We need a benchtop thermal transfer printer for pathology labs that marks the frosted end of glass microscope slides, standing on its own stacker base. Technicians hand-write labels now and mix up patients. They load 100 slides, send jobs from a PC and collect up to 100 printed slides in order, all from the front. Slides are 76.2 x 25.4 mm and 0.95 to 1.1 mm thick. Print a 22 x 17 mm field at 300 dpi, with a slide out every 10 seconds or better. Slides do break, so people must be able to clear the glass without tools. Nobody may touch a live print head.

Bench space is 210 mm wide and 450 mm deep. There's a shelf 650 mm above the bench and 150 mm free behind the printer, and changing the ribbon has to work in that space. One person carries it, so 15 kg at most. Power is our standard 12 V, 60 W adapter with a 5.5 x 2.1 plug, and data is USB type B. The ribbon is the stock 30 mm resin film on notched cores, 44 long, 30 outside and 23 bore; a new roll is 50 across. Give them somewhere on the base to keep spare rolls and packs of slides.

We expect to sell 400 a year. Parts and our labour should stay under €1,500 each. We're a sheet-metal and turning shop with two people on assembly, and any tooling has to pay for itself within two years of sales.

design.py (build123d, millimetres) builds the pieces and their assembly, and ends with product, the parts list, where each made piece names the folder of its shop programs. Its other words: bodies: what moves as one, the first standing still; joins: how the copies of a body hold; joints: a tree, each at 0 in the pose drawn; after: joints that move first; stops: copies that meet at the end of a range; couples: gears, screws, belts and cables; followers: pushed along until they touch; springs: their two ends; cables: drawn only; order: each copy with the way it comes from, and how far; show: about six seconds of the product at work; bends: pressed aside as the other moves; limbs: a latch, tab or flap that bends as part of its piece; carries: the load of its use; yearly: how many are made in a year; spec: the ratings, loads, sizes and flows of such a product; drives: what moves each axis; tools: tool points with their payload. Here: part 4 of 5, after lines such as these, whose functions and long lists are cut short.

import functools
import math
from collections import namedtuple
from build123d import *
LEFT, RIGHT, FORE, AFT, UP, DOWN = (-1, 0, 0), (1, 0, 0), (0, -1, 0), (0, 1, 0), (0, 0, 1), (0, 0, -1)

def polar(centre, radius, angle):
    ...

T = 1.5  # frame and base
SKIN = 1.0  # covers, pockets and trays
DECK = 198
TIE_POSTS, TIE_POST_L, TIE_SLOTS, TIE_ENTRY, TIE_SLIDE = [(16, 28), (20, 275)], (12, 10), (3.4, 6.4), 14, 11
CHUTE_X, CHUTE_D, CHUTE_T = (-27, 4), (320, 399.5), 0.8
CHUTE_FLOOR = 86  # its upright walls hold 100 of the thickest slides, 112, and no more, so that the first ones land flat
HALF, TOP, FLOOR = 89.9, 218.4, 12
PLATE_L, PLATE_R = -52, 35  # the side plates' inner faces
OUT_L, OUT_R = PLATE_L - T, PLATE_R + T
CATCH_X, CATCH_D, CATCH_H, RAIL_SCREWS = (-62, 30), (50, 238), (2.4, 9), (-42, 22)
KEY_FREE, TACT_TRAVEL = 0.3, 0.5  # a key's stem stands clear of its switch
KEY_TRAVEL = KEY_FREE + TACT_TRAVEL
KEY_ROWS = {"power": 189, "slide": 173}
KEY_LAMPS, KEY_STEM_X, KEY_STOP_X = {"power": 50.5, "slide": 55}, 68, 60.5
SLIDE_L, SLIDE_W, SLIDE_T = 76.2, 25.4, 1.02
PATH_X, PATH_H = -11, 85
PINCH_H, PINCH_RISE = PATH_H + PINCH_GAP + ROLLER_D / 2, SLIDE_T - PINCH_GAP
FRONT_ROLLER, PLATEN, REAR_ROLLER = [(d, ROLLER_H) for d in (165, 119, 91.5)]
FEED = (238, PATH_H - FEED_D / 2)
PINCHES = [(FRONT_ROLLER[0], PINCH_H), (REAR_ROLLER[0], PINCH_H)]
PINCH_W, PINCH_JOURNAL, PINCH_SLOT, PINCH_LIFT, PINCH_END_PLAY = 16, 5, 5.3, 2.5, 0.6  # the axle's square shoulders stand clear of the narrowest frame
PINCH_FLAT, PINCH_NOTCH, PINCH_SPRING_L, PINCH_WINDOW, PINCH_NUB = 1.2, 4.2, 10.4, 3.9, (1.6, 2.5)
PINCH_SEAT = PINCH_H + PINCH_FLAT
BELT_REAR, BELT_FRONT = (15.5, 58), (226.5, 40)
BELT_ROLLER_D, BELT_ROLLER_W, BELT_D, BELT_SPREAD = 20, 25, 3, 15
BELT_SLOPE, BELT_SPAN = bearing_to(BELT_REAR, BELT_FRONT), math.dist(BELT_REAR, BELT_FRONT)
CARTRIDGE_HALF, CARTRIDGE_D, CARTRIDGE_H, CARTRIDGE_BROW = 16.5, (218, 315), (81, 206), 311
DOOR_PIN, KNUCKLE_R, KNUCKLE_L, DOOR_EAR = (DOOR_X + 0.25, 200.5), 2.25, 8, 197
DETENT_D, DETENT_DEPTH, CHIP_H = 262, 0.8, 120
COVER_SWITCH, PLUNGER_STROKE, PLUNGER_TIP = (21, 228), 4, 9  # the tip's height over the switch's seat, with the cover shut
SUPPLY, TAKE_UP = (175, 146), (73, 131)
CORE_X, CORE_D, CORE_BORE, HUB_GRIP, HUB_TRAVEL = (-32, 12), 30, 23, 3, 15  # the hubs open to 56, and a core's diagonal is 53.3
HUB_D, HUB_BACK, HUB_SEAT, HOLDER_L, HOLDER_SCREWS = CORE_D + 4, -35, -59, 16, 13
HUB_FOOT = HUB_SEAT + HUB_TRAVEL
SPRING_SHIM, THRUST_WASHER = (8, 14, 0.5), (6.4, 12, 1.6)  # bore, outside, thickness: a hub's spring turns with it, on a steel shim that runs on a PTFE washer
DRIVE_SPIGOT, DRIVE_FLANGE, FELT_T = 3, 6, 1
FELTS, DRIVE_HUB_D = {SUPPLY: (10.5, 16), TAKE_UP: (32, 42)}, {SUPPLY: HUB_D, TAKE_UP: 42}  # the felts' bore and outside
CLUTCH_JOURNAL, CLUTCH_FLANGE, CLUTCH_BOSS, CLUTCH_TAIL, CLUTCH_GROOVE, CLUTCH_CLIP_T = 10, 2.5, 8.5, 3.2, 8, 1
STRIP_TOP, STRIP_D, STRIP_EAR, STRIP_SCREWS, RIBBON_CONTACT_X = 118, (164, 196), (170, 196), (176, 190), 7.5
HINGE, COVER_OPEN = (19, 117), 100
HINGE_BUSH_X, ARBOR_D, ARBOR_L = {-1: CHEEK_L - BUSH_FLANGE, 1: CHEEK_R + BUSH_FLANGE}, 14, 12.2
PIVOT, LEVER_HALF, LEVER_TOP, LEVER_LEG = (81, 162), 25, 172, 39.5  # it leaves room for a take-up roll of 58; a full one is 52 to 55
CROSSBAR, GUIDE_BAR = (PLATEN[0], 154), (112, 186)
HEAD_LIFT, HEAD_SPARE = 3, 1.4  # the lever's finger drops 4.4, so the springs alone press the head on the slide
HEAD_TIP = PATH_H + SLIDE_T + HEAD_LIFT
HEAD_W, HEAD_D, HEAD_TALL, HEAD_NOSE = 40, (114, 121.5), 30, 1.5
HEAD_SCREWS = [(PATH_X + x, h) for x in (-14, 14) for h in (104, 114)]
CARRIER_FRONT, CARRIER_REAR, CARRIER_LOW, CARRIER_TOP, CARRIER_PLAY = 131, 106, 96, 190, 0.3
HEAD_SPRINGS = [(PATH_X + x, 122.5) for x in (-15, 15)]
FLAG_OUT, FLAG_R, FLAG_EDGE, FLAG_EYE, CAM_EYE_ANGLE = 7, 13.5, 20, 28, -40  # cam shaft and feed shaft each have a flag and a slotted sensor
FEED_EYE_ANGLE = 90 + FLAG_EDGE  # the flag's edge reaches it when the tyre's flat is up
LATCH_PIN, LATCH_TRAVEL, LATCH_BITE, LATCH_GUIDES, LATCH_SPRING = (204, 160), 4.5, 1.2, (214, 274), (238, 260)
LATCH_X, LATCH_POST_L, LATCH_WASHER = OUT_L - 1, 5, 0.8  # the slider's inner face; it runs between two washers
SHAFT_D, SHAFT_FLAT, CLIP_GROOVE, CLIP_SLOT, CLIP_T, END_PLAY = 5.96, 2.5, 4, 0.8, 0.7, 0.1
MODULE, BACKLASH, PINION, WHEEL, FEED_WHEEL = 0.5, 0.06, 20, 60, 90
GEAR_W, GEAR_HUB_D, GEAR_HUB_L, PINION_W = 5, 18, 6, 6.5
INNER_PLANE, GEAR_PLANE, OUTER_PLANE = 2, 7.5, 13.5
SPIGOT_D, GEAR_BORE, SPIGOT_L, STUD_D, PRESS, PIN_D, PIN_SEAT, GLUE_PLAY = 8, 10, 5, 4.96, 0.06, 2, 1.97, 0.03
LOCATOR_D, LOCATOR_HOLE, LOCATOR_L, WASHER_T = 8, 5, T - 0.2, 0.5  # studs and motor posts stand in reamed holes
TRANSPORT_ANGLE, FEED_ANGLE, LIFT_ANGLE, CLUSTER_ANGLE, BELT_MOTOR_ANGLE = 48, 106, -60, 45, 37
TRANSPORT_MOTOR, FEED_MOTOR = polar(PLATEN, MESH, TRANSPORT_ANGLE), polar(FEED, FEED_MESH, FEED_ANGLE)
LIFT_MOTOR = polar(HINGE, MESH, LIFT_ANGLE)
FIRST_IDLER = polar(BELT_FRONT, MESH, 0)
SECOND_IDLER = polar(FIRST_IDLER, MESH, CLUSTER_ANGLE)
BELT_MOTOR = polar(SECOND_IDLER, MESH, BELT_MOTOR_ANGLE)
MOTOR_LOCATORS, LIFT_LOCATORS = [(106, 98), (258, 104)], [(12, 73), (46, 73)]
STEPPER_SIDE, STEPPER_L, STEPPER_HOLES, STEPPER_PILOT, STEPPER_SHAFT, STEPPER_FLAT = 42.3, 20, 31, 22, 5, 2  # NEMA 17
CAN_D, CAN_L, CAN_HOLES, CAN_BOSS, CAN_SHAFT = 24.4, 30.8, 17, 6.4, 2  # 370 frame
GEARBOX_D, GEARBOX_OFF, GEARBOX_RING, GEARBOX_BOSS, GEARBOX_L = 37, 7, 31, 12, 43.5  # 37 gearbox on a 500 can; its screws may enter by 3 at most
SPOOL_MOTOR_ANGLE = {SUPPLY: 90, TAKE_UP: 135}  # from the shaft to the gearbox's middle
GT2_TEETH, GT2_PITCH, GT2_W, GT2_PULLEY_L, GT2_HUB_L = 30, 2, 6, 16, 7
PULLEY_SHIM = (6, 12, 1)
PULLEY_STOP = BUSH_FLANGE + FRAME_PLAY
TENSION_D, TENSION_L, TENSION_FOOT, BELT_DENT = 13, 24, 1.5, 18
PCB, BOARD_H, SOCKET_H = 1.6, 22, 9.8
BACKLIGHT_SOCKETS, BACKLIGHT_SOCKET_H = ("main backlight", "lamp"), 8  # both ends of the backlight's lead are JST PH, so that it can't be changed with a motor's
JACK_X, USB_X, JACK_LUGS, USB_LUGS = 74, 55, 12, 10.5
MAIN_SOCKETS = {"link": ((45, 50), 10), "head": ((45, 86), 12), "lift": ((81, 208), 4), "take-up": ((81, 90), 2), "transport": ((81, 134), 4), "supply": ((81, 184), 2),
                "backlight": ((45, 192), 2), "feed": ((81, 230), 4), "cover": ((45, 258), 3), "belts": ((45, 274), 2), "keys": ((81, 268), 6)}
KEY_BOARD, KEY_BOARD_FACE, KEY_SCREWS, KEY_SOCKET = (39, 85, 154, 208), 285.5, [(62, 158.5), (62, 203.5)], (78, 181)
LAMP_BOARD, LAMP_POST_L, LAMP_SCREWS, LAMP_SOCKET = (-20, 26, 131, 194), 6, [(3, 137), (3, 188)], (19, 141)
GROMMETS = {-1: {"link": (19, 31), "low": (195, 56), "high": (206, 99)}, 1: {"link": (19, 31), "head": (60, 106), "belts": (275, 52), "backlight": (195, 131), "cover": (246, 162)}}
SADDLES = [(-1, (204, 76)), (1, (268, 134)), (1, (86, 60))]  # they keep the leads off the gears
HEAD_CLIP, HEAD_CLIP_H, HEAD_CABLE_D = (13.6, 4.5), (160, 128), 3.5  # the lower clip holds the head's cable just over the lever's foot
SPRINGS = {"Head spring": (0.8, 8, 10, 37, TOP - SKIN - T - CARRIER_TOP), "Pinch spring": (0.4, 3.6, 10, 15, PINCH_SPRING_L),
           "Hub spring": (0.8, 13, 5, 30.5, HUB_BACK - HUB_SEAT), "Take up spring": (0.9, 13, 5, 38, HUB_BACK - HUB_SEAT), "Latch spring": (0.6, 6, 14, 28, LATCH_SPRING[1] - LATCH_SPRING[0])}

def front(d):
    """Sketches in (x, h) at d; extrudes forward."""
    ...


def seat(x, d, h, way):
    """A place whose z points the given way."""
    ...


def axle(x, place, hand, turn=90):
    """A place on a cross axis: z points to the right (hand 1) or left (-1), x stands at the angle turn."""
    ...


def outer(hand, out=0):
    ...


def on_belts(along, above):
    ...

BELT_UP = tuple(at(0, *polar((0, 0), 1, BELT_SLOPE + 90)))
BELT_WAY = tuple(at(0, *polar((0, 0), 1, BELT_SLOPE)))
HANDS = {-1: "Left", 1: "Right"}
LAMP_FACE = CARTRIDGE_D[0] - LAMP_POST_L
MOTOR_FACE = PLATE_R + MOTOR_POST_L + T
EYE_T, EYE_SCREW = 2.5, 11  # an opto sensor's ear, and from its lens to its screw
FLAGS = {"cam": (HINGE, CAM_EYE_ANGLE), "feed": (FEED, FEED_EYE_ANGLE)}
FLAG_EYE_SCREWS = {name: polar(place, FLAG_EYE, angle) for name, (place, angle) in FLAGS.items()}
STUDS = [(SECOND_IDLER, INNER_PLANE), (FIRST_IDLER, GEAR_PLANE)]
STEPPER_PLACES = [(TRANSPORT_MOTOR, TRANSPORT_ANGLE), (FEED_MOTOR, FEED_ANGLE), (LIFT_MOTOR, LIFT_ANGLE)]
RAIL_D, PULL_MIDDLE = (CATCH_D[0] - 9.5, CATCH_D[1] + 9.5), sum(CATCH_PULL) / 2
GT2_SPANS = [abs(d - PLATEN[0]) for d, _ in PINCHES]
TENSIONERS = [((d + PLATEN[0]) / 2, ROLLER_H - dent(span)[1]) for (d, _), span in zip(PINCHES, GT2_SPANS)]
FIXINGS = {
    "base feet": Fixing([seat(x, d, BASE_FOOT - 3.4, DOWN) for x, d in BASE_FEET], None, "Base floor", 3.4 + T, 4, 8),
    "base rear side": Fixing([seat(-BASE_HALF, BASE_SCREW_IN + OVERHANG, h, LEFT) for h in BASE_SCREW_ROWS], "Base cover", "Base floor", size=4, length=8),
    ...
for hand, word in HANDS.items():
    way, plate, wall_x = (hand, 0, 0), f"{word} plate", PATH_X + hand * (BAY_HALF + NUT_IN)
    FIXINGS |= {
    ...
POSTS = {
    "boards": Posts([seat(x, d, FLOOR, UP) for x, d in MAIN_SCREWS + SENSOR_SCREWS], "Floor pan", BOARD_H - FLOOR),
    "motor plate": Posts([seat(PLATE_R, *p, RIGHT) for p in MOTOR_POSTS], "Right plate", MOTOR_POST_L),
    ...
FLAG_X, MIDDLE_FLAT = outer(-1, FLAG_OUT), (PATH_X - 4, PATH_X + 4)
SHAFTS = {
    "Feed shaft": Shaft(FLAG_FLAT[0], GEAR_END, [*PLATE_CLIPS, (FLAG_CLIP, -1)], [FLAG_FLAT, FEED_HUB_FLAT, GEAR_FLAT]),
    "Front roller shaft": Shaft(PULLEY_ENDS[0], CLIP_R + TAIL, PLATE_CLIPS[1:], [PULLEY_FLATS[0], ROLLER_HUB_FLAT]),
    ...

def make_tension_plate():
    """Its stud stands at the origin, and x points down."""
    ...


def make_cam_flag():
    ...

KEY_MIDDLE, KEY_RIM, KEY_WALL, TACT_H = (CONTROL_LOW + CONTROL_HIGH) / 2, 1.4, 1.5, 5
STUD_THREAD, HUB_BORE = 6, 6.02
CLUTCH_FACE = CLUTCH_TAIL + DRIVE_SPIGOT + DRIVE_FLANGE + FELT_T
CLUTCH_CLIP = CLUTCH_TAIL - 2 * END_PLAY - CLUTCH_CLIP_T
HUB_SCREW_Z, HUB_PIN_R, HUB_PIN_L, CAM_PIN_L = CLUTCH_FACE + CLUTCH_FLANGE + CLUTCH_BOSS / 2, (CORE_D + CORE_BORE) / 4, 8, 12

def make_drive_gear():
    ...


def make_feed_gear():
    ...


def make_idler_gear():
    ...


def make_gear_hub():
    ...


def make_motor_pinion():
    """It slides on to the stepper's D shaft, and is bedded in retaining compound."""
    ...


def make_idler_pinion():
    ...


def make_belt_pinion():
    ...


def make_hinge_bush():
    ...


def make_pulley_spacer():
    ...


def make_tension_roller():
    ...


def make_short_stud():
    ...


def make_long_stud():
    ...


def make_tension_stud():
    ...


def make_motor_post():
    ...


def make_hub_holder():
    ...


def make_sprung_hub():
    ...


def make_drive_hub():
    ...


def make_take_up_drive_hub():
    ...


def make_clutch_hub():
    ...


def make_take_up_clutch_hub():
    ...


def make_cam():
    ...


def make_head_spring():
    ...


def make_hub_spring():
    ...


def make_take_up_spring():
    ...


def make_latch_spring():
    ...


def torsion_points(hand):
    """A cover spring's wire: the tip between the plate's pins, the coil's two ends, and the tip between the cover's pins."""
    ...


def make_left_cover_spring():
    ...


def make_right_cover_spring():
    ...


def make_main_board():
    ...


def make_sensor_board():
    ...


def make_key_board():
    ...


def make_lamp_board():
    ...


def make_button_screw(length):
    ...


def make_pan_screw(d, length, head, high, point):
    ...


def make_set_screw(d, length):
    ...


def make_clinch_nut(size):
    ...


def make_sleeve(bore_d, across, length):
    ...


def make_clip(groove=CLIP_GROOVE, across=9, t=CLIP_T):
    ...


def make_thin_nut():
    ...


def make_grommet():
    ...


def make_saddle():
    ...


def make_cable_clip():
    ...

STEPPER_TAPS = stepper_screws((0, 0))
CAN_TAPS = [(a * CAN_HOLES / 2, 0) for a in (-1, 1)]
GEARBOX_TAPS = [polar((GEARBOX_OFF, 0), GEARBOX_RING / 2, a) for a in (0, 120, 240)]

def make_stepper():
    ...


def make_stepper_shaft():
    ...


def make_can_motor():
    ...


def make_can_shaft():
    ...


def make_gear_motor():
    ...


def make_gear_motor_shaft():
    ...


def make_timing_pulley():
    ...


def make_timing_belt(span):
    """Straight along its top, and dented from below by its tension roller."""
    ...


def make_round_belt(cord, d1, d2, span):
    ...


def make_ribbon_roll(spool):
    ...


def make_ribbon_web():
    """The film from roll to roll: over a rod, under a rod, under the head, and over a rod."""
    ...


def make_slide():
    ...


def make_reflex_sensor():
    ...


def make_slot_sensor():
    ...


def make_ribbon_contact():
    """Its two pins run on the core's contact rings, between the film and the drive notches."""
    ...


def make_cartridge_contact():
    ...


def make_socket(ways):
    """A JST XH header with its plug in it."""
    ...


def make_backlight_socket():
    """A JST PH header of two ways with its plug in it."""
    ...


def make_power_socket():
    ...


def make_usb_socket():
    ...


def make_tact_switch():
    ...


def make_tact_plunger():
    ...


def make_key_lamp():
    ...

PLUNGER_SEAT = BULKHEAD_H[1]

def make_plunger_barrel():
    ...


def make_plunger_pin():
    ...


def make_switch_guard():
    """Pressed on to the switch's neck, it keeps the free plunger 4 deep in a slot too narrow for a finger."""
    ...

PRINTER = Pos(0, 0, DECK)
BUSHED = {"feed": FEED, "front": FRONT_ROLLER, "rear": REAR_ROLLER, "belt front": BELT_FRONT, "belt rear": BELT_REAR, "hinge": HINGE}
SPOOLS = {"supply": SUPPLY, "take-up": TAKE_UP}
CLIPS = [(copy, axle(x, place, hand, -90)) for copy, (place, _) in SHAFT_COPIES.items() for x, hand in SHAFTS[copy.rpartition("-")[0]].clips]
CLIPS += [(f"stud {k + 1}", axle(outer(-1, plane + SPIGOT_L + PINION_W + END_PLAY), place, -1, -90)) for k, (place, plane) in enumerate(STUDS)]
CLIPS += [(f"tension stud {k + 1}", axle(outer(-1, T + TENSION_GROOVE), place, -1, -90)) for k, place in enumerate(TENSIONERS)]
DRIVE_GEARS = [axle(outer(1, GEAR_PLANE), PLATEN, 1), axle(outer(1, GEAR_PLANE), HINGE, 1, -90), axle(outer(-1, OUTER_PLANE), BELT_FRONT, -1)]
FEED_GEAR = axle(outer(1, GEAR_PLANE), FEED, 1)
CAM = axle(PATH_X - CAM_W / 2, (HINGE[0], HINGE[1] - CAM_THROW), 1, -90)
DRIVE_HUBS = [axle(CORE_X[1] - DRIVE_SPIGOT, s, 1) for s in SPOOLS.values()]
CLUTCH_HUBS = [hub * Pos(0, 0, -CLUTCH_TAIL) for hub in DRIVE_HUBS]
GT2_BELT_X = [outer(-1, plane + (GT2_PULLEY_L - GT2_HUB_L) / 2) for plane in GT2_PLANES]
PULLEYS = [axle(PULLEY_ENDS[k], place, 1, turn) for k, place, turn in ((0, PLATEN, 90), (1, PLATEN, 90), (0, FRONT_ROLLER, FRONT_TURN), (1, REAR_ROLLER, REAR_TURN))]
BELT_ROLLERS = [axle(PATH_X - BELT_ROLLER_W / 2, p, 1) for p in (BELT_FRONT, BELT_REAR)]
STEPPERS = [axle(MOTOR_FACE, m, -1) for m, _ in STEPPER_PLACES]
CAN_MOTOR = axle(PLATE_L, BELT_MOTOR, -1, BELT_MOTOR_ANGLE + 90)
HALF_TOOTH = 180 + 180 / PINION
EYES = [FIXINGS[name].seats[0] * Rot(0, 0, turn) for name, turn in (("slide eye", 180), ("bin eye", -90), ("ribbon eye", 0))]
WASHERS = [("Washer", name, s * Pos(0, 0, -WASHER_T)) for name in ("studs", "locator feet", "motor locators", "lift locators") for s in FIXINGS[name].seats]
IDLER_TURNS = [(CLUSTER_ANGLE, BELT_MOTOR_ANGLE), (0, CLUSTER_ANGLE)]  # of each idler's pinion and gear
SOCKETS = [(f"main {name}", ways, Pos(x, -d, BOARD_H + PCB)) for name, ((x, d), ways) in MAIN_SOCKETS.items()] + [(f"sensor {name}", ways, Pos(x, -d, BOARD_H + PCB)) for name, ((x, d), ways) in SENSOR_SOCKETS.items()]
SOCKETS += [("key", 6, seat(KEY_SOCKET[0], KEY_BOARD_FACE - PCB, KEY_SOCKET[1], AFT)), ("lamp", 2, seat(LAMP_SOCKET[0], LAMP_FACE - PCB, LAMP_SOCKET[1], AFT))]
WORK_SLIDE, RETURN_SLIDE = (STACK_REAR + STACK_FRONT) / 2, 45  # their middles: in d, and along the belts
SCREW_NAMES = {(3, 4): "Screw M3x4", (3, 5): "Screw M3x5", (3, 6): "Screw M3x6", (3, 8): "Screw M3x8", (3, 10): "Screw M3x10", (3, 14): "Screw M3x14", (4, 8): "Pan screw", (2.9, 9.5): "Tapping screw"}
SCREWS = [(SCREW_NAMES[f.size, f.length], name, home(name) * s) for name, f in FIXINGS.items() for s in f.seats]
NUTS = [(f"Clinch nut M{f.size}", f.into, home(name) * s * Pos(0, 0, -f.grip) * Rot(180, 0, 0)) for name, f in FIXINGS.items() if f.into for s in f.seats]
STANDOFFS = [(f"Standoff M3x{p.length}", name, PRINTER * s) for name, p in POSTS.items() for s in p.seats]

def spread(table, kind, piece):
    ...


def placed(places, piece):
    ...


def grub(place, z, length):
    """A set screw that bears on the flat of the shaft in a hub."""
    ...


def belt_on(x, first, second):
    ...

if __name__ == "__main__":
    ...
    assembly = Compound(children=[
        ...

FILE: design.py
        *placed([belt_on(PATH_X + a * BELT_SPREAD / 2, BELT_REAR, BELT_FRONT) for a in (-1, 1)], make_round_belt(BELT_D, BELT_ROLLER_D, BELT_ROLLER_D, BELT_SPAN)),  # Return belt
        *placed(PULLEYS, make_timing_pulley()),  # Timing pulley
        *placed([axle(outer(-1, PULLEY_STOP), p, -1) for p in (PLATEN, FRONT_ROLLER)], make_sleeve(*PULLEY_SHIM)),  # Pulley shim
        PRINTER * axle(outer(-1, PULLEY_STOP), REAR_ROLLER, -1) * make_pulley_spacer(),  # Pulley spacer-1
        PRINTER * axle(GT2_BELT_X[0], PLATEN, -1, 0) * make_timing_belt(GT2_SPANS[0]),  # Front timing belt-1
        PRINTER * axle(GT2_BELT_X[1], PLATEN, 1, 180) * make_timing_belt(GT2_SPANS[1]),  # Rear timing belt-1
        *placed([axle(OUT_L, p, -1, -90) for p in TENSIONERS], make_tension_plate()),  # Tension plate
        *placed([axle(outer(-1, T), p, -1) for p in TENSIONERS], make_tension_stud()),  # Tension stud
        *placed([axle(outer(-1, T + TENSION_FOOT + END_PLAY / 2), p, -1) for p in TENSIONERS], make_tension_roller()),  # Tension roller
        *placed(DRIVE_GEARS, make_drive_gear()),  # Drive gear
        PRINTER * FEED_GEAR * make_feed_gear(),  # Feed gear-1
        *placed([*DRIVE_GEARS, FEED_GEAR], make_gear_hub()),  # Gear hub
        *placed([axle(outer(1, GEAR_PLANE - 0.75), m, 1, a + HALF_TOOTH) for m, a in STEPPER_PLACES], make_motor_pinion()),  # Motor pinion
        PRINTER * axle(OUT_L + LOCATOR_L, SECOND_IDLER, -1) * make_short_stud(),  # Short stud-1
        PRINTER * axle(OUT_L + LOCATOR_L, FIRST_IDLER, -1) * make_long_stud(),  # Long stud-1
        *placed([axle(OUT_R - LOCATOR_L, p, 1) for p in MOTOR_LOCATORS + LIFT_LOCATORS], make_motor_post()),  # Motor post
        *placed([place for _, _, place in WASHERS], make_sleeve(3.2, 7, WASHER_T)),  # Washer
        *placed([axle(outer(-1, plane), p, -1, a + HALF_TOOTH) for (p, plane), (a, _) in zip(STUDS, IDLER_TURNS)], make_idler_pinion()),  # Idler pinion
        *placed([axle(outer(-1, plane), p, -1, a) for (p, plane), (_, a) in zip(STUDS, IDLER_TURNS)], make_idler_gear()),  # Idler gear
        PRINTER * axle(outer(-1, INNER_PLANE), BELT_MOTOR, -1, BELT_MOTOR_ANGLE + HALF_TOOTH) * make_belt_pinion(),  # Belt pinion-1
        *placed(STEPPERS, make_stepper()),  # Stepper
        *placed([axle(MOTOR_FACE, m, -1, a + HALF_TOOTH) for m, a in STEPPER_PLACES], make_stepper_shaft()),  # Stepper shaft
        PRINTER * CAN_MOTOR * make_can_motor(),  # Can motor-1
        PRINTER * CAN_MOTOR * make_can_shaft(),  # Can motor shaft-1
        *placed([axle(OUT_R, s, -1, SPOOL_MOTOR_ANGLE[s]) for s in SPOOLS.values()], make_gear_motor()),  # Spool motor
        *placed([axle(OUT_R, s, -1) for s in SPOOLS.values()], make_gear_motor_shaft()),  # Spool motor shaft
        PRINTER * DRIVE_HUBS[0] * make_drive_hub(),  # Drive hub-1
        PRINTER * DRIVE_HUBS[1] * make_take_up_drive_hub(),  # Take up drive hub-1
        *placed([hub * Pos(a * HUB_PIN_R, 0, 0.2) for hub in DRIVE_HUBS for a in (-1, 1)], make_sleeve(0, PIN_D, HUB_PIN_L)),  # Hub pin
        PRINTER * CLUTCH_HUBS[0] * make_clutch_hub(),  # Clutch hub-1
        PRINTER * CLUTCH_HUBS[1] * make_take_up_clutch_hub(),  # Take up clutch hub-1
        PRINTER * CLUTCH_HUBS[0] * Pos(0, 0, CLUTCH_FACE - FELT_T) * make_sleeve(*FELTS[SUPPLY], FELT_T),  # Clutch felt-1
        PRINTER * CLUTCH_HUBS[1] * Pos(0, 0, CLUTCH_FACE - FELT_T) * make_sleeve(*FELTS[TAKE_UP], FELT_T),  # Take up felt-1
        *placed([hub * Pos(0, 0, CLUTCH_CLIP) * Rot(0, 0, 180) for hub in CLUTCH_HUBS], make_clip(CLUTCH_GROOVE, 16, CLUTCH_CLIP_T)),  # Clutch clip
        PRINTER * axle(HUB_FOOT, SUPPLY, 1) * make_sprung_hub(),  # Supply hub-1
        PRINTER * axle(HUB_FOOT, TAKE_UP, 1) * make_sprung_hub(),  # Take up hub-1
        PRINTER * axle(HUB_SEAT, SUPPLY, 1) * make_hub_spring(),  # Hub spring-1
        PRINTER * axle(HUB_SEAT, TAKE_UP, 1) * make_take_up_spring(),  # Take up spring-1
        *placed([axle(HUB_SEAT, s, -1) for s in SPOOLS.values()], make_sleeve(*SPRING_SHIM)),  # Spring shim
        *placed([axle(HUB_SEAT - SPRING_SHIM[2], s, -1) for s in SPOOLS.values()], make_sleeve(*THRUST_WASHER)),  # Thrust washer
        *placed([axle(OUT_L, s, -1, 0) for s in SPOOLS.values()], make_hub_holder()),  # Hub holder
        PRINTER * axle(CORE_X[0], SUPPLY, 1) * make_ribbon_roll(SUPPLY),  # Supply roll-1
        PRINTER * axle(CORE_X[0], TAKE_UP, 1) * make_ribbon_roll(TAKE_UP),  # Take up roll-1
        PRINTER * make_ribbon_web(),  # Ribbon-1
        PRINTER * CAM * make_cam(),  # Cam-1
        PRINTER * seat(PATH_X, HINGE[0], HINGE[1] + CAM_PIN_L / 2, DOWN) * make_sleeve(0, PIN_D, CAM_PIN_L),  # Cam pin-1
        PRINTER * axle(FLAG_X, HINGE, -1, -90) * make_cam_flag(),  # Cam flag-1
        PRINTER * axle(FLAG_X, FEED, -1) * make_cam_flag(),  # Feed flag-1
        *placed([seat(x, d, CARRIER_TOP, UP) for x, d in HEAD_SPRINGS], make_head_spring()),  # Head spring
        PRINTER * seat((PLATE_L + LATCH_X - T) / 2, LATCH_SPRING[0], LATCH_PIN[1], FORE) * make_latch_spring(),  # Latch spring-1
        *placed([seat(x, d, LATCH_PIN[1], LEFT) for x in (OUT_L, PLATE_L - LATCH_POST_L + LATCH_WASHER) for d in LATCH_GUIDES], make_sleeve(4.3, 9, LATCH_WASHER)),  # Latch washer
        *placed([*[grub(g, GEAR_W + GEAR_HUB_L / 2, 6) for g in (*DRIVE_GEARS, FEED_GEAR)], *[grub(h, HUB_SCREW_Z, 6) for h in CLUTCH_HUBS], *[grub(r, BELT_ROLLER_W / 2, 6) for r in BELT_ROLLERS]], make_set_screw(3, 6)),  # Hub screw
        *placed([grub(p, GT2_HUB_L / 2, 5) for p in PULLEYS], make_set_screw(4, 5)),  # Pulley screw
        *placed([axle(x, HINGE, -hand) for hand, x in HINGE_BUSH_X.items()], make_hinge_bush()),  # Hinge bush
        PRINTER * make_left_cover_spring(),  # Left cover spring-1
        PRINTER * make_right_cover_spring(),  # Right cover spring-1
        PRINTER * seat(*COVER_SWITCH, PLUNGER_SEAT, UP) * make_plunger_barrel(),  # Cover switch-1
        PRINTER * seat(*COVER_SWITCH, PLUNGER_SEAT, UP) * make_plunger_pin(),  # Cover switch pin-1
        PRINTER * seat(*COVER_SWITCH, PLUNGER_SEAT, UP) * make_switch_guard(),  # Switch guard-1
        PRINTER * seat(*COVER_SWITCH, PLUNGER_SEAT - T, DOWN) * Rot(0, 0, 30) * make_thin_nut(),  # Switch nut-1
        *placed(EYES, make_reflex_sensor()),  # Reflex sensor
        PRINTER * axle(outer(-1, EYE_T), FLAG_EYE_SCREWS["cam"], -1, CAM_EYE_ANGLE + 180) * make_slot_sensor(),  # Cam sensor-1
        PRINTER * axle(outer(-1, EYE_T), FLAG_EYE_SCREWS["feed"], -1, FEED_EYE_ANGLE + 180) * make_slot_sensor(),  # Feed sensor-1
        PRINTER * FIXINGS["ribbon contact"].seats[0] * make_ribbon_contact(),  # Ribbon contact-1
        PRINTER * FIXINGS["cartridge contact"].seats[0] * make_cartridge_contact(),  # Cartridge contact-1
        PRINTER * Pos(0, 0, BOARD_H) * make_main_board(),  # Main board-1
        PRINTER * Pos(0, 0, BOARD_H) * make_sensor_board(),  # Sensor board-1
        PRINTER * front(KEY_BOARD_FACE - PCB).location * make_key_board(),  # Key board-1
        PRINTER * front(LAMP_FACE - PCB).location * make_lamp_board(),  # Lamp board-1
        PRINTER * Pos(JACK_X, 0, BOARD_H + PCB) * make_power_socket(),  # Power socket-1
        PRINTER * Pos(USB_X, 0, BOARD_H + PCB) * make_usb_socket(),  # USB socket-1
        *placed([place for name, ways, place in SOCKETS if ways == 2 and name not in BACKLIGHT_SOCKETS], make_socket(2)),  # Two way plug
        *placed([place for name, _, place in SOCKETS if name in BACKLIGHT_SOCKETS], make_backlight_socket()),  # Backlight plug
        *placed([place for _, ways, place in SOCKETS if ways == 3], make_socket(3)),  # Three way plug
        *placed([place for _, ways, place in SOCKETS if ways == 4], make_socket(4)),  # Four way plug
        *placed([place for _, ways, place in SOCKETS if ways == 6], make_socket(6)),  # Six way plug
        *placed([place for _, ways, place in SOCKETS if ways == 10], make_socket(10)),  # Ten way plug
        *placed([place for _, ways, place in SOCKETS if ways == 12], make_socket(12)),  # Twelve way plug
        *placed([seat(KEY_STEM_X, KEY_BOARD_FACE, h, FORE) for h in KEY_ROWS.values()], make_tact_switch()),  # Key switch
        *placed([seat(KEY_STEM_X, KEY_BOARD_FACE, h, FORE) for h in KEY_ROWS.values()], make_tact_plunger()),  # Key switch plunger
        PRINTER * seat(KEY_LAMPS["power"], KEY_BOARD_FACE, KEY_ROWS["power"], FORE) * make_key_lamp(),  # Power lamp-1
        PRINTER * seat(KEY_LAMPS["slide"], KEY_BOARD_FACE, KEY_ROWS["slide"], FORE) * make_key_lamp(),  # Slide lamp-1
        *placed([axle(outer(hand), p, hand) for hand in HANDS for p in GROMMETS[hand].values()], make_grommet()),  # Grommet
        *placed([axle(outer(hand), p, hand, 0) for hand, p in SADDLES], make_saddle()),  # Wire saddle
        *placed([seat(HEAD_CLIP[0], SKIN, h, FORE) for h in HEAD_CLIP_H], make_cable_clip()),  # Cable clip
        *placed([Pos(PATH_X, -WORK_SLIDE, PATH_H), seat(PATH_X, *on_belts(RETURN_SLIDE, (BELT_ROLLER_D + BELT_D) / 2), BELT_UP)], make_slide()),  # Slide
        *spread(SCREWS, "Screw M3x4", make_button_screw(4)),  # Screw M3x4
        *spread(SCREWS, "Screw M3x5", make_button_screw(5)),  # Screw M3x5
        *spread(SCREWS, "Screw M3x6", make_button_screw(6)),  # Screw M3x6
        *spread(SCREWS, "Screw M3x8", make_button_screw(8)),  # Screw M3x8
        *spread(SCREWS, "Screw M3x10", make_button_screw(10)),  # Screw M3x10
        *spread(SCREWS, "Screw M3x14", make_button_screw(14)),  # Screw M3x14
        *spread(SCREWS, "Pan screw", make_pan_screw(4, 8, 8, 3.1, 0.5)),  # Pan screw
        *spread(SCREWS, "Tapping screw", make_pan_screw(2.9, 9.5, 5.5, 2.4, 2.3)),  # Tapping screw
        *spread(NUTS, "Clinch nut M3", make_clinch_nut(3)),  # Clinch nut M3
        *spread(NUTS, "Clinch nut M4", make_clinch_nut(4)),  # Clinch nut M4
        *spread(STANDOFFS, "Standoff M3x4", make_sleeve(3, 4.2, 4)),  # Standoff M3x4
        *spread(STANDOFFS, "Standoff M3x5", make_sleeve(3, 4.2, 5)),  # Standoff M3x5
        *spread(STANDOFFS, "Standoff M3x6", make_sleeve(3, 4.2, 6)),  # Standoff M3x6
        *spread(STANDOFFS, "Standoff M3x10", make_sleeve(3, 4.2, 10)),  # Standoff M3x10
        *spread(STANDOFFS, "Standoff M3x16", make_sleeve(3, 4.2, 16)),  # Standoff M3x16
        *spread(STANDOFFS, "Standoff M3x25", make_sleeve(3, 4.2, 25)),  # Standoff M3x25
    ])


def named(table, *keys):
    """The copies in a table of screws, nuts or standoffs that belong to the given keys."""
    kinds = [kind for kind, _, _ in table]
    return [f"{kind}-{kinds[:k + 1].count(kind)}" for k, (kind, owner, _) in enumerate(table) if owner in keys]


def copies(name, *numbers):
    return [f"{name}-{k}" for k in numbers]


def clips(*owners):
    return [f"Clip-{k + 1}" for k, (owner, _) in enumerate(CLIPS) if owner in owners]


PLUGS = [("Backlight plug" if name in BACKLIGHT_SOCKETS else {2: "Two", 3: "Three", 4: "Four", 6: "Six", 10: "Ten", 12: "Twelve"}[ways] + " way plug", name, place) for name, ways, place in SOCKETS]


def plugs(board_name):
    return named(PLUGS, *[name for name, _, _ in SOCKETS if name.split()[0] == board_name])


def point(x, d, h):
    return [round(x, 3), round(-d, 3), round(h + DECK, 3)]


def made(material, finish, *names, **more):
    return {name: {"folder": name.lower().replace(" ", "_"), "material": material, "finish": finish, **more} for name in names}


def bought(name, material, finish, grams, **more):
    return {"bought": name, "material": material, "finish": finish, "grams": grams, **more}


def taps(places, depth):
    return [{"male": False, "d": 3, "pitch": 0.5, "from": [*p, 0], "to": [*p, -depth]} for p in places]


def cross_tap(z, start, end):
    return [{"male": False, "d": 4, "pitch": 0.7, "from": [start, 0, z], "to": [end, 0, z]}]


WHITE, WHITE_PLASTIC, BLUE, ACETAL = "#e9e8e0 paint", "#e6e6e2 plastic", "#1020f0 clear plastic", "acetal (POM)"
STEPPER, CAN = "hybrid stepper motor, NEMA 17 flange, 20 long, D shaft 5 x 22, 1 A, 0.14 N m", "brushed DC motor 370, 12 V, 5600 rpm, 5 mN m"
GEAR_MOTOR, BEARING = "gear motor 37 mm with 500 can, 12 V, 60 rpm, 0.2 N m", "flanged ball bearing F606ZZ, 6 x 17 x 6"
TACT_UNIT, SWITCH_UNIT = "tact switch 6 x 6 x 5, 0.5 mm travel, 2.5 N, 12 V 50 mA", "door switch, short plunger, M8, 12 V 5 A"
BARREL_THREAD = [{"male": True, "d": 8, "pitch": 1.25, "from": [0, 0, 0], "to": [0, 0, -8]}]
PIECES = {
    **made("steel DC01", WHITE, "Base floor", "Base wall", "Base cover", "Spares pocket", "Chute holder", "Left cover", "Right cover", "Rear panel", "Lid", "Cover frame", "Latch cheek", "Switch tongue"),
    **made("galvanised steel DX51D", "zinc steel", "Floor pan", "Left plate", "Right plate", "Tray rail", "Catch tray", "Left belt rail", "Right belt rail", "Slide deck", "Shelf", "Bulkhead", "Left bay wall", "Right bay wall",
           "Sensor strip", "Motor plate", "Lift motor plate", "Head carrier", "Lift lever", "Latch slider", "Cam flag", "Tension plate"),
    "Feed flag": {"folder": "cam_flag", "material": "galvanised steel DX51D", "finish": "zinc steel"},
    **made("stainless steel 304", "stainless steel", "Chute back", "Chute front", "Bin"),
    **made("stainless spring steel 301", "stainless steel", "Click spring", flexible=True),
    **made("spring steel", "steel", *SPRINGS),
    **made("spring steel", "steel", "Left cover spring", "Right cover spring"),
    **made("stainless steel 303", "stainless steel", *SHAFTS, "Short stud", "Long stud", "Tension stud", "Motor post", "Door pin"),
    **made("brass C360", "brass", "Motor pinion", "Idler pinion", "Belt pinion", "Gear hub", "Roller hub"),
    **made(ACETAL, "white plastic", "Drive gear", "Feed gear", "Idler gear", "Cam", "Right guide", "Left guide", "Rear guide", "Pinch roller", "Hinge bush", "Tension roller", "Pulley spacer"),
    **made(ACETAL, "black plastic", "Switch guard", "Belt roller", "Hub holder", "Drive hub", "Take up drive hub"),
    "Supply hub": {"folder": "sprung_hub", "material": ACETAL, "finish": "blue plastic"},
    "Take up hub": {"folder": "sprung_hub", "material": ACETAL, "finish": "black plastic"},
    **made("aluminium 6061-T6", "aluminium", "Head block", "Clutch hub", "Take up clutch hub"),
    **made("ABS", WHITE_PLASTIC, "Bezel", "Release button", "Power key", "Slide key"),
    **made("PC", BLUE, "Cartridge body", "Cartridge door"),
    **made("rubber EPDM", "black rubber", "Roller tyre"),
    **made("silicone", "#b5482f rubber", "Platen tyre"),
    **made("silicone", "light grey rubber", "Feed tyre"),
    **made("FR4", "green", "Main board", "Sensor board", "Key board", "Lamp board"),
    **{name: {"bought": f"ISO7380 M3x{length}"} for (size, length), name in SCREW_NAMES.items() if name.startswith("Screw")},
    "Pan screw": {"bought": "ISO7045 M4x8", "finish": "stainless steel"},
    "Tapping screw": {"bought": "TAPPING 2.9x9.5"},
    "Hub screw": {"bought": "ISO4026 M3x6"},  # set screws, and the screws of motors, studs, head and latch, have a nylon locking patch
    "Roller screw": {"bought": "ISO4026 M3x4"},
    "Pulley screw": {"bought": "ISO4026 M4x5"},
    **{f"Clinch nut M{size}": {"bought": f"CLINCH M{size}"} for size in (3, 4)},  # those in the stainless bin, and its standoff, are of the hardened kind
    **{name: {"bought": name.replace("Standoff", "STANDOFF")} for name, _, _ in STANDOFFS},
    "Clip": {"bought": "DIN6799 4"},
    "Clutch clip": {"bought": "DIN6799 8"},
    "Washer": {"bought": "ISO7089 M3"},

    "Tray magnet": {"bought": "MAGNET 6x3"},
    **{name: bought(f"male-female hexagon standoff M3 x {length} + 6, 5.5 across flats, brass", "brass", "brass", grams,
                    threads=[{"male": male, "d": 3, "pitch": 0.5, "from": [0, 0, z], "to": [0, 0, z - STUD_THREAD]} for male, z in ((True, 0), (False, length))])
       for name, length, grams in zip(("Tie post", "Short tie post"), TIE_POST_L, (2.67, 2.22))},
    "Tie nut": {"bought": "DIN466 M3"},
    "Clutch felt": bought("wool felt washer 10.5 x 16 x 1, hard, self-adhesive", "felt", "light grey", 0.06),
    "Take up felt": bought("wool felt washer 32 x 42 x 1, hard, self-adhesive", "felt", "light grey", 0.3),
    "Thrust washer": bought("ptfe washer M6, 6.4 x 12 x 1.6", "PTFE", "white plastic", 0.28),
    "Spring shim": bought("shim ring 8 x 14 x 0.5, steel, DIN 988", "steel", "steel", 0.41),
    "Pulley shim": bought("shim ring 6 x 12 x 1, steel, DIN 988", "steel", "steel", 0.67),
    "Glide strip": bought("PTFE glide tape 0.5 thick, self-adhesive, 3 x 26", "PTFE", "white plastic", 0.08),
    "Switch nut": {"bought": "ISO4035 M8"},
    "Latch washer": {"bought": "NYLON M4"},
    "Hub pin": bought("grooved pin ISO 8740 2 x 8", "steel", "steel", 0.2),
    "Cam pin": bought("grooved pin ISO 8740 2 x 12", "steel", "steel", 0.3),
    "Rivet": bought("blind rivet 3.2 x 6, dome, aluminium, grip 1.5 to 3.5", "aluminium", "aluminium", 0.3, set=True),
    "Base foot": bought("rubber foot 20 x 10, screw hole M4, with steel washer", "rubber", "black rubber", 3.5),
    "Foot": bought("rubber foot 20 x 12, screw hole M4, with steel washer", "rubber", "black rubber", 4),
    "Bush": bought("flanged plain bush 6 x 8 x 4, flange 12, plastic", "filled pa6 with solid lubricant", "dark grey plastic", 0.22),
    "Bearing outer ring": bought(BEARING, "bearing steel 100Cr6", "steel", 4.8),
    "Bearing inner ring": bought(BEARING, "bearing steel 100Cr6", "steel", 1.7),
    "Grommet": bought("rubber grommet for a 16 mm hole, 16 x 12, 1.5 mm panel", "rubber", "black rubber", 1.4),
    "Wire saddle": bought("wire saddle, self-adhesive, window 10 x 27", "PA66", "white plastic", 0.7),
    "Cable clip": bought("cable clip, self-adhesive, for 3.5 mm", "PA66", "white plastic", 0.4),
    "Timing pulley": bought("timing pulley GT2, 30 teeth, 6 mm belt, bore 6", "aluminium 6061", "aluminium", 8, threads=cross_tap(GT2_HUB_L / 2, 3, 8)),
    "Front timing belt": bought("timing belt round-tooth 2 mm, 6 wide, endless, 154 long, 77 teeth", "rubber", "black rubber", 1.2, flexible=True),
    "Rear timing belt": bought("timing belt round-tooth 2 mm, 6 wide, endless, 116 long, 58 teeth", "rubber", "black rubber", 0.9, flexible=True),
    "Return belt": bought("round drive belt 3 mm, endless, 460 long", "rubber", "black rubber", 4),
    "Stepper": bought(STEPPER, "laminated steel", "black paint", 140, threads=taps(STEPPER_TAPS, 4.5)),
    "Stepper shaft": bought(STEPPER, "stainless steel 303", "steel", 4),
    "Can motor": bought(CAN, "steel", "zinc steel", 50, threads=taps(CAN_TAPS, 3.5)),
    "Can motor shaft": bought(CAN, "steel", "steel", 0.5),
    "Spool motor": bought(GEAR_MOTOR, "steel", "zinc steel", 130, threads=taps(GEARBOX_TAPS, 3.5)),
    "Spool motor shaft": bought(GEAR_MOTOR, "steel", "steel", 6),
    "Thermal head": bought("thermal print head, edge type, 300 dpi, 12 V 30 W, with thermistor", "aluminium", "aluminium", 26,
                           threads=[{"male": False, "d": 3, "pitch": 0.5, "from": [x, -HEAD_D[1], h], "to": [x, 6 - HEAD_D[1], h]} for x, h in HEAD_SCREWS]),
    "Supply roll": bought("resin ribbon 30 mm, supply roll on a notched core with chip", "PET", "black plastic", 62),
    "Take up roll": bought("resin ribbon 30 mm, take-up core", "PET", "dark grey plastic", 18),
    "Ribbon": bought("resin ribbon 30 mm, film", "PET", "black plastic", 0.1, flexible=True),
    "Slide": bought("microscope slide 76.2 x 25.4 x 1.02", "glass", "clear", 5, prop=True),
    "Memory chip": bought("1-Wire memory chip with contact pads", "FR4", "copper", 0.05),
    "Cover switch": bought(SWITCH_UNIT, "brass", "nickel", 5, threads=BARREL_THREAD),
    "Cover switch pin": bought(SWITCH_UNIT, "acetal", "black plastic", 0.2),
    "Reflex sensor": bought("reflective opto sensor, 5 V 20 mA, with lead", "PC", "black plastic", 2),
    "Cam sensor": bought("slotted opto sensor, 5 V 20 mA, with lead", "PC", "black plastic", 2),
    "Feed sensor": bought("slotted opto sensor, 5 V 20 mA, with 250 mm lead", "PC", "black plastic", 2.5),
    "Ribbon contact": bought("spring contact block, 2 poles, upright, 3.3 V", "PBT", "black plastic", 1.5),
    "Cartridge contact": bought("spring contact block, 2 poles, flat, 3.3 V", "PBT", "black plastic", 1.5),
    "Power socket": bought("DC socket 5.5 x 2.1 for boards, 12 V 5 A", "PBT", "black plastic", 1.5),
    "USB socket": bought("USB type B socket for boards", "brass", "nickel", 3),
    **{name: bought(f"JST XH header and plug, {ways} ways, 3 A", "PA66", "white plastic", 0.25 * ways) for (name, owner, _), (_, ways, _) in zip(PLUGS, SOCKETS) if owner not in BACKLIGHT_SOCKETS},
    "Backlight plug": bought("JST PH header and plug, 2 ways, 2 A", "PA66", "white plastic", 0.3),
    "Key switch": bought(TACT_UNIT, "PBT", "black plastic", 0.25),
    "Key switch plunger": bought(TACT_UNIT, "PBT", "black plastic", 0.05),
    "Power lamp": bought("LED 3 mm, blue, 5 mA, on a 13 mm spacer", "PC", "#2a70ff plastic", 0.3),
    "Slide lamp": bought("LED 3 mm, green, 5 mA, on a 13 mm spacer", "PC", "#18301c plastic", 0.3),
}


def clinched(sheet):
    return named(NUTS, sheet) + named(STANDOFFS, *[name for name, posts in POSTS.items() if posts.sheet == sheet])


SHEETS = list(dict.fromkeys([f.into for f in FIXINGS.values() if f.into] + [p.sheet for p in POSTS.values()]))
BUSHES = {name: copies("Bush", 2 * k + 1, 2 * k + 2) for k, name in enumerate(BUSHED)} | {"cover": copies("Hinge bush", 1, 2)}
CLUTCHES = {"supply": ("Clutch hub-1", "Clutch felt-1", "Drive hub-1", "Hub spring-1"), "take-up": ("Take up clutch hub-1", "Take up felt-1", "Take up drive hub-1", "Take up spring-1")}
BODIES = {
    "frame": ["Base floor-1", "Floor pan-1"],
    "platen": ["Platen shaft-1", "Platen tyre-1", "Drive gear-1", "Gear hub-1", "Hub screw-1", *copies("Timing pulley", 1, 2), *copies("Pulley screw", 1, 2), "Pulley shim-1", *copies("Bearing inner ring", 1, 2), *clips("Platen shaft-1")],
    "transport rotor": ["Stepper shaft-1", "Motor pinion-1"],
    "front roller": ["Front roller shaft-1", "Roller hub-2", "Roller screw-2", "Roller tyre-1", "Timing pulley-3", "Pulley screw-3", "Pulley shim-2", *clips("Front roller shaft-1")],
    "rear roller": ["Rear roller shaft-1", "Roller hub-3", "Roller screw-3", "Roller tyre-2", "Timing pulley-4", "Pulley screw-4", "Pulley spacer-1", *clips("Rear roller shaft-1")],
    "front tensioner": ["Tension roller-1"],
    "rear tensioner": ["Tension roller-2"],
    "front pinch axle": ["Pinch axle-1", *clips("Pinch axle-1")],
    "rear pinch axle": ["Pinch axle-2", *clips("Pinch axle-2")],
    "front pinch": ["Pinch roller-1"],
    "rear pinch": ["Pinch roller-2"],
    "feed": ["Feed shaft-1", "Roller hub-1", "Roller screw-1", "Feed tyre-1", "Feed flag-1", "Feed gear-1", "Gear hub-4", "Hub screw-4", *clips("Feed shaft-1")],
    "feed rotor": ["Stepper shaft-2", "Motor pinion-2"],
    "belts": ["Belt drive shaft-1", "Belt roller-1", "Hub screw-7", "Drive gear-3", "Gear hub-3", "Hub screw-3", *clips("Belt drive shaft-1")],
    "belt idler": ["Belt idler shaft-1", "Belt roller-2", "Hub screw-8", *clips("Belt idler shaft-1")],
    "first idler": ["Idler pinion-2", "Idler gear-2"],
    "second idler": ["Idler pinion-1", "Idler gear-1"],
    "belt rotor": ["Can motor shaft-1", "Belt pinion-1"],
    "cam": ["Cam shaft-1", "Cam-1", "Cam pin-1", "Drive gear-2", "Gear hub-2", "Hub screw-2", "Cam flag-1", *clips("Cam shaft-1")],
    "lift rotor": ["Stepper shaft-3", "Motor pinion-3"],
    "supply": ["Spool motor shaft-1", "Clutch hub-1", "Clutch felt-1", "Clutch clip-1", "Hub screw-5"],
    "take-up": ["Spool motor shaft-2", "Take up clutch hub-1", "Take up felt-1", "Clutch clip-2", "Hub screw-6"],
    "supply reel": ["Drive hub-1", *copies("Hub pin", 1, 2), "Supply roll-1"],
    "take-up reel": ["Take up drive hub-1", *copies("Hub pin", 3, 4), "Take up roll-1"],
    "supply hub": ["Supply hub-1", "Hub spindle-1", *clips("Hub spindle-1")],
    "take-up hub": ["Take up hub-1", "Hub spindle-2", *clips("Hub spindle-2")],
    "cover": ["Lid-1", "Cover frame-1", "Latch cheek-1", "Switch tongue-1", "Lever pivot-1", "Carrier bar-3", *copies("Cable clip", 1, 2), *copies("Head spring", 1, 2), *BUSHES["cover"], *clinched("Cover frame"), *clinched("Latch cheek"), *clips("Lever pivot-1", "Carrier bar-3")],
    "lever": ["Lift lever-1"],
    "head": ["Head carrier-1", "Head block-1", "Thermal head-1", *copies("Carrier bar", 1, 2), *named(SCREWS, "head"), *clinched("Head carrier"), *clips("Carrier bar-1", "Carrier bar-2")],
    "latch": ["Latch slider-1", "Release button-1", *named(SCREWS, "button"), *clinched("Latch slider")],
    **{f"{name} key": [f"{name.title()} key-1"] for name in KEY_ROWS},
    **{f"{name} switch": [f"Key switch plunger-{k + 1}"] for k, name in enumerate(KEY_ROWS)},
    "cover switch": ["Cover switch pin-1"],
    "cartridge": ["Cartridge body-1", "Memory chip-1", "Glide strip-1", "Door pin-1"],
    "door": ["Cartridge door-1"],
    "catch tray": ["Catch tray-1"],
    "chute": ["Chute back-1", "Chute front-1"],
    "slide": ["Slide-1"],
    "printed slide": ["Slide-2"],
}
HUBBED = [*copies("Drive gear", 1, 2, 3), "Feed gear-1"]
JOINS = [
    *[[copy, f"{sheet}-1", "press"] for sheet in SHEETS for copy in clinched(sheet)],
    ["Base wall-1", "Base floor-1", "weld"], ["Chute holder-1", "Base wall-1", "weld"], ["Chute back-1", "Chute front-1", "weld"], ["Cover frame-1", "Lid-1", "weld"], ["Latch cheek-1", "Lid-1", "weld"], ["Switch tongue-1", "Lid-1", "weld"],
    ["Switch guard-1", "Cover switch-1", "press"],
    *[[foot, "Base cover-1", "rests"] for foot in copies("Foot", 1, 2, 3, 4)],
    *[[bush, f"{HANDS[hand]} plate-1", "press"] for name in BUSHED if name != "hinge" for bush, hand in zip(BUSHES[name], HANDS)],
    *[[bush, cheek_name, "press"] for bush, cheek_name in zip(BUSHES["cover"], ("Latch cheek-1", "Cover frame-1"))],
    *[[f"Bearing outer ring-{k}", plate, "press"] for k, plate in ((1, "Left plate-1"), (2, "Right plate-1"))],
    *[[f"Bearing inner ring-{k}", "Platen shaft-1", "press"] for k in (1, 2)],
    ["Feed tyre-1", "Roller hub-1", "glue"], ["Roller tyre-1", "Roller hub-2", "glue"], ["Roller tyre-2", "Roller hub-3", "glue"], ["Platen tyre-1", "Platen shaft-1", "glue"],
    *[[f"Motor pinion-{k}", f"Stepper shaft-{k}", "glue"] for k in (1, 2, 3)], ["Belt pinion-1", "Can motor shaft-1", "glue"],  # with retaining compound, so that no press loads the motors' bearings
    *[[f"Idler gear-{k}", f"Idler pinion-{k}", "press"] for k in (1, 2)], *[[gear_name, f"Gear hub-{k + 1}", "press"] for k, gear_name in enumerate(HUBBED)],
    *[[f"Hub pin-{2 * k + j}", hub, "press"] for k, (_, _, hub, _) in enumerate(CLUTCHES.values()) for j in (1, 2)], ["Cam pin-1", "Cam shaft-1", "press"],
    ["Door pin-1", "Cartridge body-1", "glue"], ["Tray magnet-1", "Floor pan-1", "glue"],
    ["Supply hub-1", "Hub spindle-1", "press"], ["Take up hub-1", "Hub spindle-2", "press"],
    # stuck on by their own adhesive backs
    *[[felt, hub, "glue"] for hub, felt, _, _ in CLUTCHES.values()], ["Glide strip-1", "Cartridge body-1", "glue"], ["Memory chip-1", "Cartridge body-1", "glue"], *[[clip, "Lid-1", "glue"] for clip in copies("Cable clip", 1, 2)],
    *[[f"Wire saddle-{k + 1}", f"{HANDS[hand]} plate-1", "glue"] for k, (hand, _) in enumerate(SADDLES)],
    *[[copy, "Main board-1", "solder"] for copy in (*plugs("main"), "Power socket-1", "USB socket-1")],
    *[[copy, "Sensor board-1", "solder"] for copy in plugs("sensor")],
    *[[copy, "Key board-1", "solder"] for copy in (*plugs("key"), *copies("Key switch", 1, 2), "Power lamp-1", "Slide lamp-1")],
    [*plugs("lamp"), "Lamp board-1", "solder"],
]


def hinge(name, place, on="frame", x=PATH_X, **more):
    """A cross axis; a positive turn carries its top rearward."""
    return {"name": name, "type": "hinge", "on": on, "moves": name, "at": point(x, *place), "axis": LEFT, **more}


def slider(name, where, axis, low, high, on="frame", **more):
    return {"name": name, "type": "slide", "on": on, "moves": name, "at": where, "axis": axis, "range": [low, high], **more}


FRONT_NIP, REAR_NIP = [WORK_SLIDE - SLIDE_L / 2 - d - 4 for d, _ in PINCHES]  # how far the slide has gone when it meets each pinch roller
SLIDE_RUN, SNAP_BENDS = REAR_NIP + SLIDE_L + 12, 7
JOINTS = [
    hinge("platen", PLATEN), hinge("transport rotor", TRANSPORT_MOTOR, x=MOTOR_FACE), hinge("front roller", FRONT_ROLLER), hinge("rear roller", REAR_ROLLER),
    slider("front pinch axle", point(PATH_X, *PINCHES[0]), UP, 0, PINCH_LIFT), slider("rear pinch axle", point(PATH_X, *PINCHES[1]), UP, 0, PINCH_LIFT),
    hinge("front tensioner", TENSIONERS[0], x=GT2_BELT_X[0]), hinge("rear tensioner", TENSIONERS[1], x=GT2_BELT_X[1]),
    hinge("front pinch", PINCHES[0], "front pinch axle"), hinge("rear pinch", PINCHES[1], "rear pinch axle"),
    hinge("feed", FEED), hinge("feed rotor", FEED_MOTOR, x=MOTOR_FACE),
    hinge("belts", BELT_FRONT), hinge("belt idler", BELT_REAR), hinge("first idler", FIRST_IDLER, x=outer(-1, OUTER_PLANE)), hinge("second idler", SECOND_IDLER, x=outer(-1, GEAR_PLANE)), hinge("belt rotor", BELT_MOTOR, x=PLATE_L),
    hinge("cam", HINGE), hinge("lift rotor", LIFT_MOTOR, x=MOTOR_FACE),
    *[hinge(name, place, x=OUT_R) for name, place in SPOOLS.items()],
    *[hinge(f"{name} reel", place, name, CORE_X[1], holds_by=list(CLUTCHES[name][1:3])) for name, place in SPOOLS.items()],
    *[slider(f"{name} hub", point(HUB_BACK, *place), LEFT, 0, HUB_TRAVEL, f"{name} reel") for name, place in SPOOLS.items()],
    hinge("cover", HINGE, range=[0, COVER_OPEN], after={"latch": LATCH_TRAVEL}),
    hinge("lever", PIVOT, "cover", range=[-7, 0]),
    slider("head", point(PATH_X, *CROSSBAR), UP, -HEAD_LIFT, 0, "cover"),  # it lands on the slide; with none there it goes on to the platen
    slider("latch", point(LATCH_X, LATCH_GUIDES[0], LATCH_PIN[1]), AFT, 0, LATCH_TRAVEL),
    *[slider(f"{name} {part}", point(KEY_STEM_X, KEY_BOARD_FACE + TACT_H, h), AFT, 0, travel) for name, h in KEY_ROWS.items() for part, travel in (("key", KEY_TRAVEL), ("switch", TACT_TRAVEL))],
    slider("cover switch", point(*COVER_SWITCH, PLUNGER_SEAT), UP, 0, PLUNGER_STROKE),
    slider("cartridge", point(PATH_X, DETENT_D, CARTRIDGE_H[0]), FORE, 0, 110, comes_out=True),
    {"name": "door", "type": "hinge", "on": "cartridge", "moves": "door", "at": point(DOOR_PIN[0], DETENT_D, DOOR_PIN[1]), "axis": FORE, "range": [0, 100], "after": {"cartridge": 110, "door snap": SNAP_BENDS},
     "holds_by": ["Cartridge door-1", "Cartridge body-1"]},
    slider("catch tray", point(PATH_X, PULL_MIDDLE, CATCH_H[0]), LEFT, 0, 125, comes_out=True, holds_by=["Tray magnet-1", "Catch tray-1"]),
    slider("chute", [PATH_X, -sum(CHUTE_D) / 2, CHUTE_FLOOR], UP, 0, 130, comes_out=True),
    slider("slide", point(PATH_X, WORK_SLIDE, PATH_H), AFT, 0, SLIDE_RUN, "cartridge", lifts_off=True, comes_out=True, after={"front pinch axle": PINCH_RISE, "rear pinch axle": PINCH_RISE}),
    slider("printed slide", point(PATH_X, *on_belts(RETURN_SLIDE, (BELT_ROLLER_D + BELT_D) / 2)), BELT_WAY, 0, 165, loose=True),
]


def meshes(follows, drive, wheel, between):
    return {"follows": follows, "drive": drive, "ratio": -wheel / PINION, "between": between}


COUPLES = [
    meshes("transport rotor", "platen", WHEEL, ["Motor pinion-1", "Drive gear-1"]), meshes("feed rotor", "feed", FEED_WHEEL, ["Motor pinion-2", "Feed gear-1"]),
    meshes("lift rotor", "cam", WHEEL, ["Motor pinion-3", "Drive gear-2"]), meshes("first idler", "belts", WHEEL, ["Idler pinion-2", "Drive gear-3"]),
    meshes("second idler", "first idler", WHEEL, ["Idler pinion-1", "Idler gear-2"]), meshes("belt rotor", "second idler", WHEEL, ["Belt pinion-1", "Idler gear-1"]),
    {"follows": "front roller", "drive": "platen", "between": ["Timing pulley-3", "Timing pulley-1"], "belt": "Front timing belt-1"},
    {"follows": "rear roller", "drive": "platen", "between": ["Timing pulley-4", "Timing pulley-2"], "belt": "Rear timing belt-1"},
    {"follows": "front tensioner", "drive": "platen", "between": ["Tension roller-1", "Timing pulley-1"], "belt": "Front timing belt-1", "crossed": True},
    {"follows": "rear tensioner", "drive": "platen", "between": ["Tension roller-2", "Timing pulley-2"], "belt": "Rear timing belt-1", "crossed": True},
    {"follows": "belt idler", "drive": "belts", "between": ["Belt roller-2", "Belt roller-1"], "belt": "Return belt-1"},
]


def coil_between(copy, a, start, b, end):
    return {"copy": copy, "from": [a, point(*start)], "to": [b, point(*end)]}


COILS = [
    *[coil_between(f"Head spring-{k + 1}", "head", (x, d, CARRIER_TOP), "cover", (x, d, TOP - SKIN - T)) for k, (x, d) in enumerate(HEAD_SPRINGS)],
    *[coil_between(f"Pinch spring-{2 * k + j + 1}", body, (outer(hand, -T / 2), d, PINCH_SEAT), "frame", (outer(hand, -T / 2), d, PINCH_SEAT + PINCH_SPRING_L))
      for k, (body, (d, _)) in enumerate(zip(("front pinch axle", "rear pinch axle"), PINCHES)) for j, hand in enumerate(HANDS)],
    *[coil_between(CLUTCHES[name][3], "frame", (HUB_SEAT, *place), f"{name} hub", (HUB_BACK, *place)) for name, place in SPOOLS.items()],
    # Both legs are shut in between pins: past 59 degrees these two bend the other way, by 41, and brake the opening cover
    *[coil_between(f"{word} cover spring-1", "frame", torsion_points(hand)[0], "cover", torsion_points(hand)[-1]) for hand, word in HANDS.items()],
    coil_between("Latch spring-1", "frame", ((PLATE_L + LATCH_X - T) / 2, LATCH_SPRING[0], LATCH_PIN[1]), "latch", ((PLATE_L + LATCH_X - T) / 2, LATCH_SPRING[1], LATCH_PIN[1])),
]


def cable(d, colour, *corners):
    """A cable along corners (x, d, h) or (x, d, h, body), each rounded to 3.3 diameters."""
    spots, owners = [Vector(point(*c[:3])) for c in corners], [c[3] if len(c) > 3 else "frame" for c in corners]
    ways = [(b - a).normalized() for a, b in zip(spots, spots[1:])]
    through = [(owners[0], spots[0], ways[0])]
    for owner, spot, before, after in zip(owners[1:], spots[1:], ways, ways[1:]):
        back = 3.3 * d * math.tan(math.radians(before.get_angle(after)) / 2)
        through += [(owner, spot - before * back, before), (owner, spot + after * back, after)]
    through.append((owners[-1], spots[-1], ways[-1]))
    return {"d": d, "finish": f"{colour} plastic", "through": [[owner, [round(v, 2) for v in spot], [round(v, 3) for v in way]] for owner, spot, way in through]}


def into(sockets, name, high, along=0):
    (x, d), _ = sockets[name]
    return (x, d + along, high), (x, d + along, BOARD_H + PCB + SOCKET_H)


def through_plate(hand, name, start, end, shift=(0, 0)):
    d, h = GROMMETS[hand][name]
    return (start, d + shift[0], h + shift[1]), (end, d + shift[0], h + shift[1])


EYE_TAIL = PATH_X + EYE_SCREW - 19
RIBBON_LEAD_X = RIBBON_CONTACT_X + 2  # the contact's lead leaves its front face, on the side away from the turning roll
FLAG_LEADS = {name: polar(place, FLAG_EYE - 8, angle) for name, (place, angle) in FLAGS.items()}
# 12 V, 5 A, from the 60 W adapter at the power socket through a 5 A fuse: the motor drivers, the backlight and, through the cover switch and a MOSFET, the head (2.5 A).
# The MOSFET is on only while the controller keeps a one-shot alive, and a second one-shot ends each strobe after 2 ms.
# Printing draws 4.4 A in all; the belts run between prints, and the spool motors pull against their slip clutches. The feed makes one turn for a slide, and stops at its flag's edge.
# 5 V, 1 A, from the main board's regulator: controller, head logic, sensors, keys and lamps. There is no stop button; opening the cover cuts the head's power.
# Transport, feed and lift steppers (1 A a phase, 0.4 A each from the rail): an A4988 each, cables 1 to 3. Belt, supply and take-up motors (0.2 A running, held to 1.25 A): a DRV8871 each, cables 4 to 6.
# Head: cable 7. Keys and lamps: cables 8 and 9. Cover switch: cable 10. Backlight: a transistor, cable 11. Sensor board: cable 12, to controller inputs.
# Cam, slide, bin and ribbon sensors: sensor board, cables 13 to 16; bin and ribbon are read as analogue levels. Ribbon and cartridge chips (1-Wire): sensor board, cables 17 and 18.
# Feed sensor: sensor board, cable 19. USB: a TVS array stands directly behind its socket.
CABLES = [
    cable(3, "red", (MOTOR_FACE + 15, TRANSPORT_MOTOR[0], TRANSPORT_MOTOR[1] - STEPPER_SIDE / 2), (MOTOR_FACE + 15, TRANSPORT_MOTOR[0], 62), *into(MAIN_SOCKETS, "transport", 44)),
    cable(3, "red", (MOTOR_FACE + 15, FEED_MOTOR[0], FEED_MOTOR[1] - STEPPER_SIDE / 2), (MOTOR_FACE + 15, FEED_MOTOR[0], 70), *into(MAIN_SOCKETS, "feed", 48)),
    cable(3, "red", (MOTOR_FACE + 15, LIFT_MOTOR[0], LIFT_MOTOR[1] - STEPPER_SIDE / 2), (MOTOR_FACE + 15, LIFT_MOTOR[0], 52), (71, 56, 52), (71, 186, 52), *into(MAIN_SOCKETS, "lift", 52)),
    cable(2, "red", (PLATE_L + CAN_L, BELT_MOTOR[0], BELT_MOTOR[1] + 6), (5, BELT_MOTOR[0], BELT_MOTOR[1] + 6), *through_plate(1, "belts", 24, 45), into(MAIN_SOCKETS, "belts", 0)[1]),
    cable(2, "red", (77, SUPPLY[0], SUPPLY[1] + GEARBOX_OFF - 16), (77, SUPPLY[0], 110), *into(MAIN_SOCKETS, "supply", 60)),
    cable(2, "red", (77, 68, 120), (77, 68, 108), *into(MAIN_SOCKETS, "take-up", 66)),
    # The head's cable passes behind and under the hinge, so that opening the cover slackens it; from its lower clip it slants away from the lever's foot
    cable(HEAD_CABLE_D, "grey", (PATH_X + 6, 117, HEAD_TIP + HEAD_TALL + 7, "head"), (PATH_X + 6, 117, 134, "head"), (PATH_X + 6, 108, 146, "head"), (PATH_X + 6, 108, 182, "cover"), (HEAD_CLIP[0], 60, 182, "cover"),
          (*HEAD_CLIP, 182, "cover"), (*HEAD_CLIP, 99), *through_plate(1, "head", 23, 50, (0, 2.5)), (50, 86, 100), *into(MAIN_SOCKETS, "head", 72)),
    *[cable(2, colour, (KEY_SOCKET[0], KEY_BOARD_FACE - PCB - SOCKET_H, KEY_SOCKET[1] + v), (KEY_SOCKET[0], 262 - v, KEY_SOCKET[1] + v), (KEY_SOCKET[0], 262 - v, 140), *into(MAIN_SOCKETS, "keys", 90, -v))
      for colour, v in (("grey", 3), ("black", -3))],
    cable(2.4, "orange", (*COVER_SWITCH, PLUNGER_SEAT - 18), (*COVER_SWITCH, 162), *through_plate(1, "cover", COVER_SWITCH[0], 47), (47, 268, 150), (47, 268, 76), *into(MAIN_SOCKETS, "cover", 50)),
    cable(1.8, "blue", (LAMP_SOCKET[0], LAMP_FACE - PCB - BACKLIGHT_SOCKET_H, LAMP_SOCKET[1]), (LAMP_SOCKET[0], 192, LAMP_SOCKET[1]), *through_plate(1, "backlight", LAMP_SOCKET[0], 45), (*MAIN_SOCKETS["backlight"][0], BOARD_H + PCB + BACKLIGHT_SOCKET_H)),
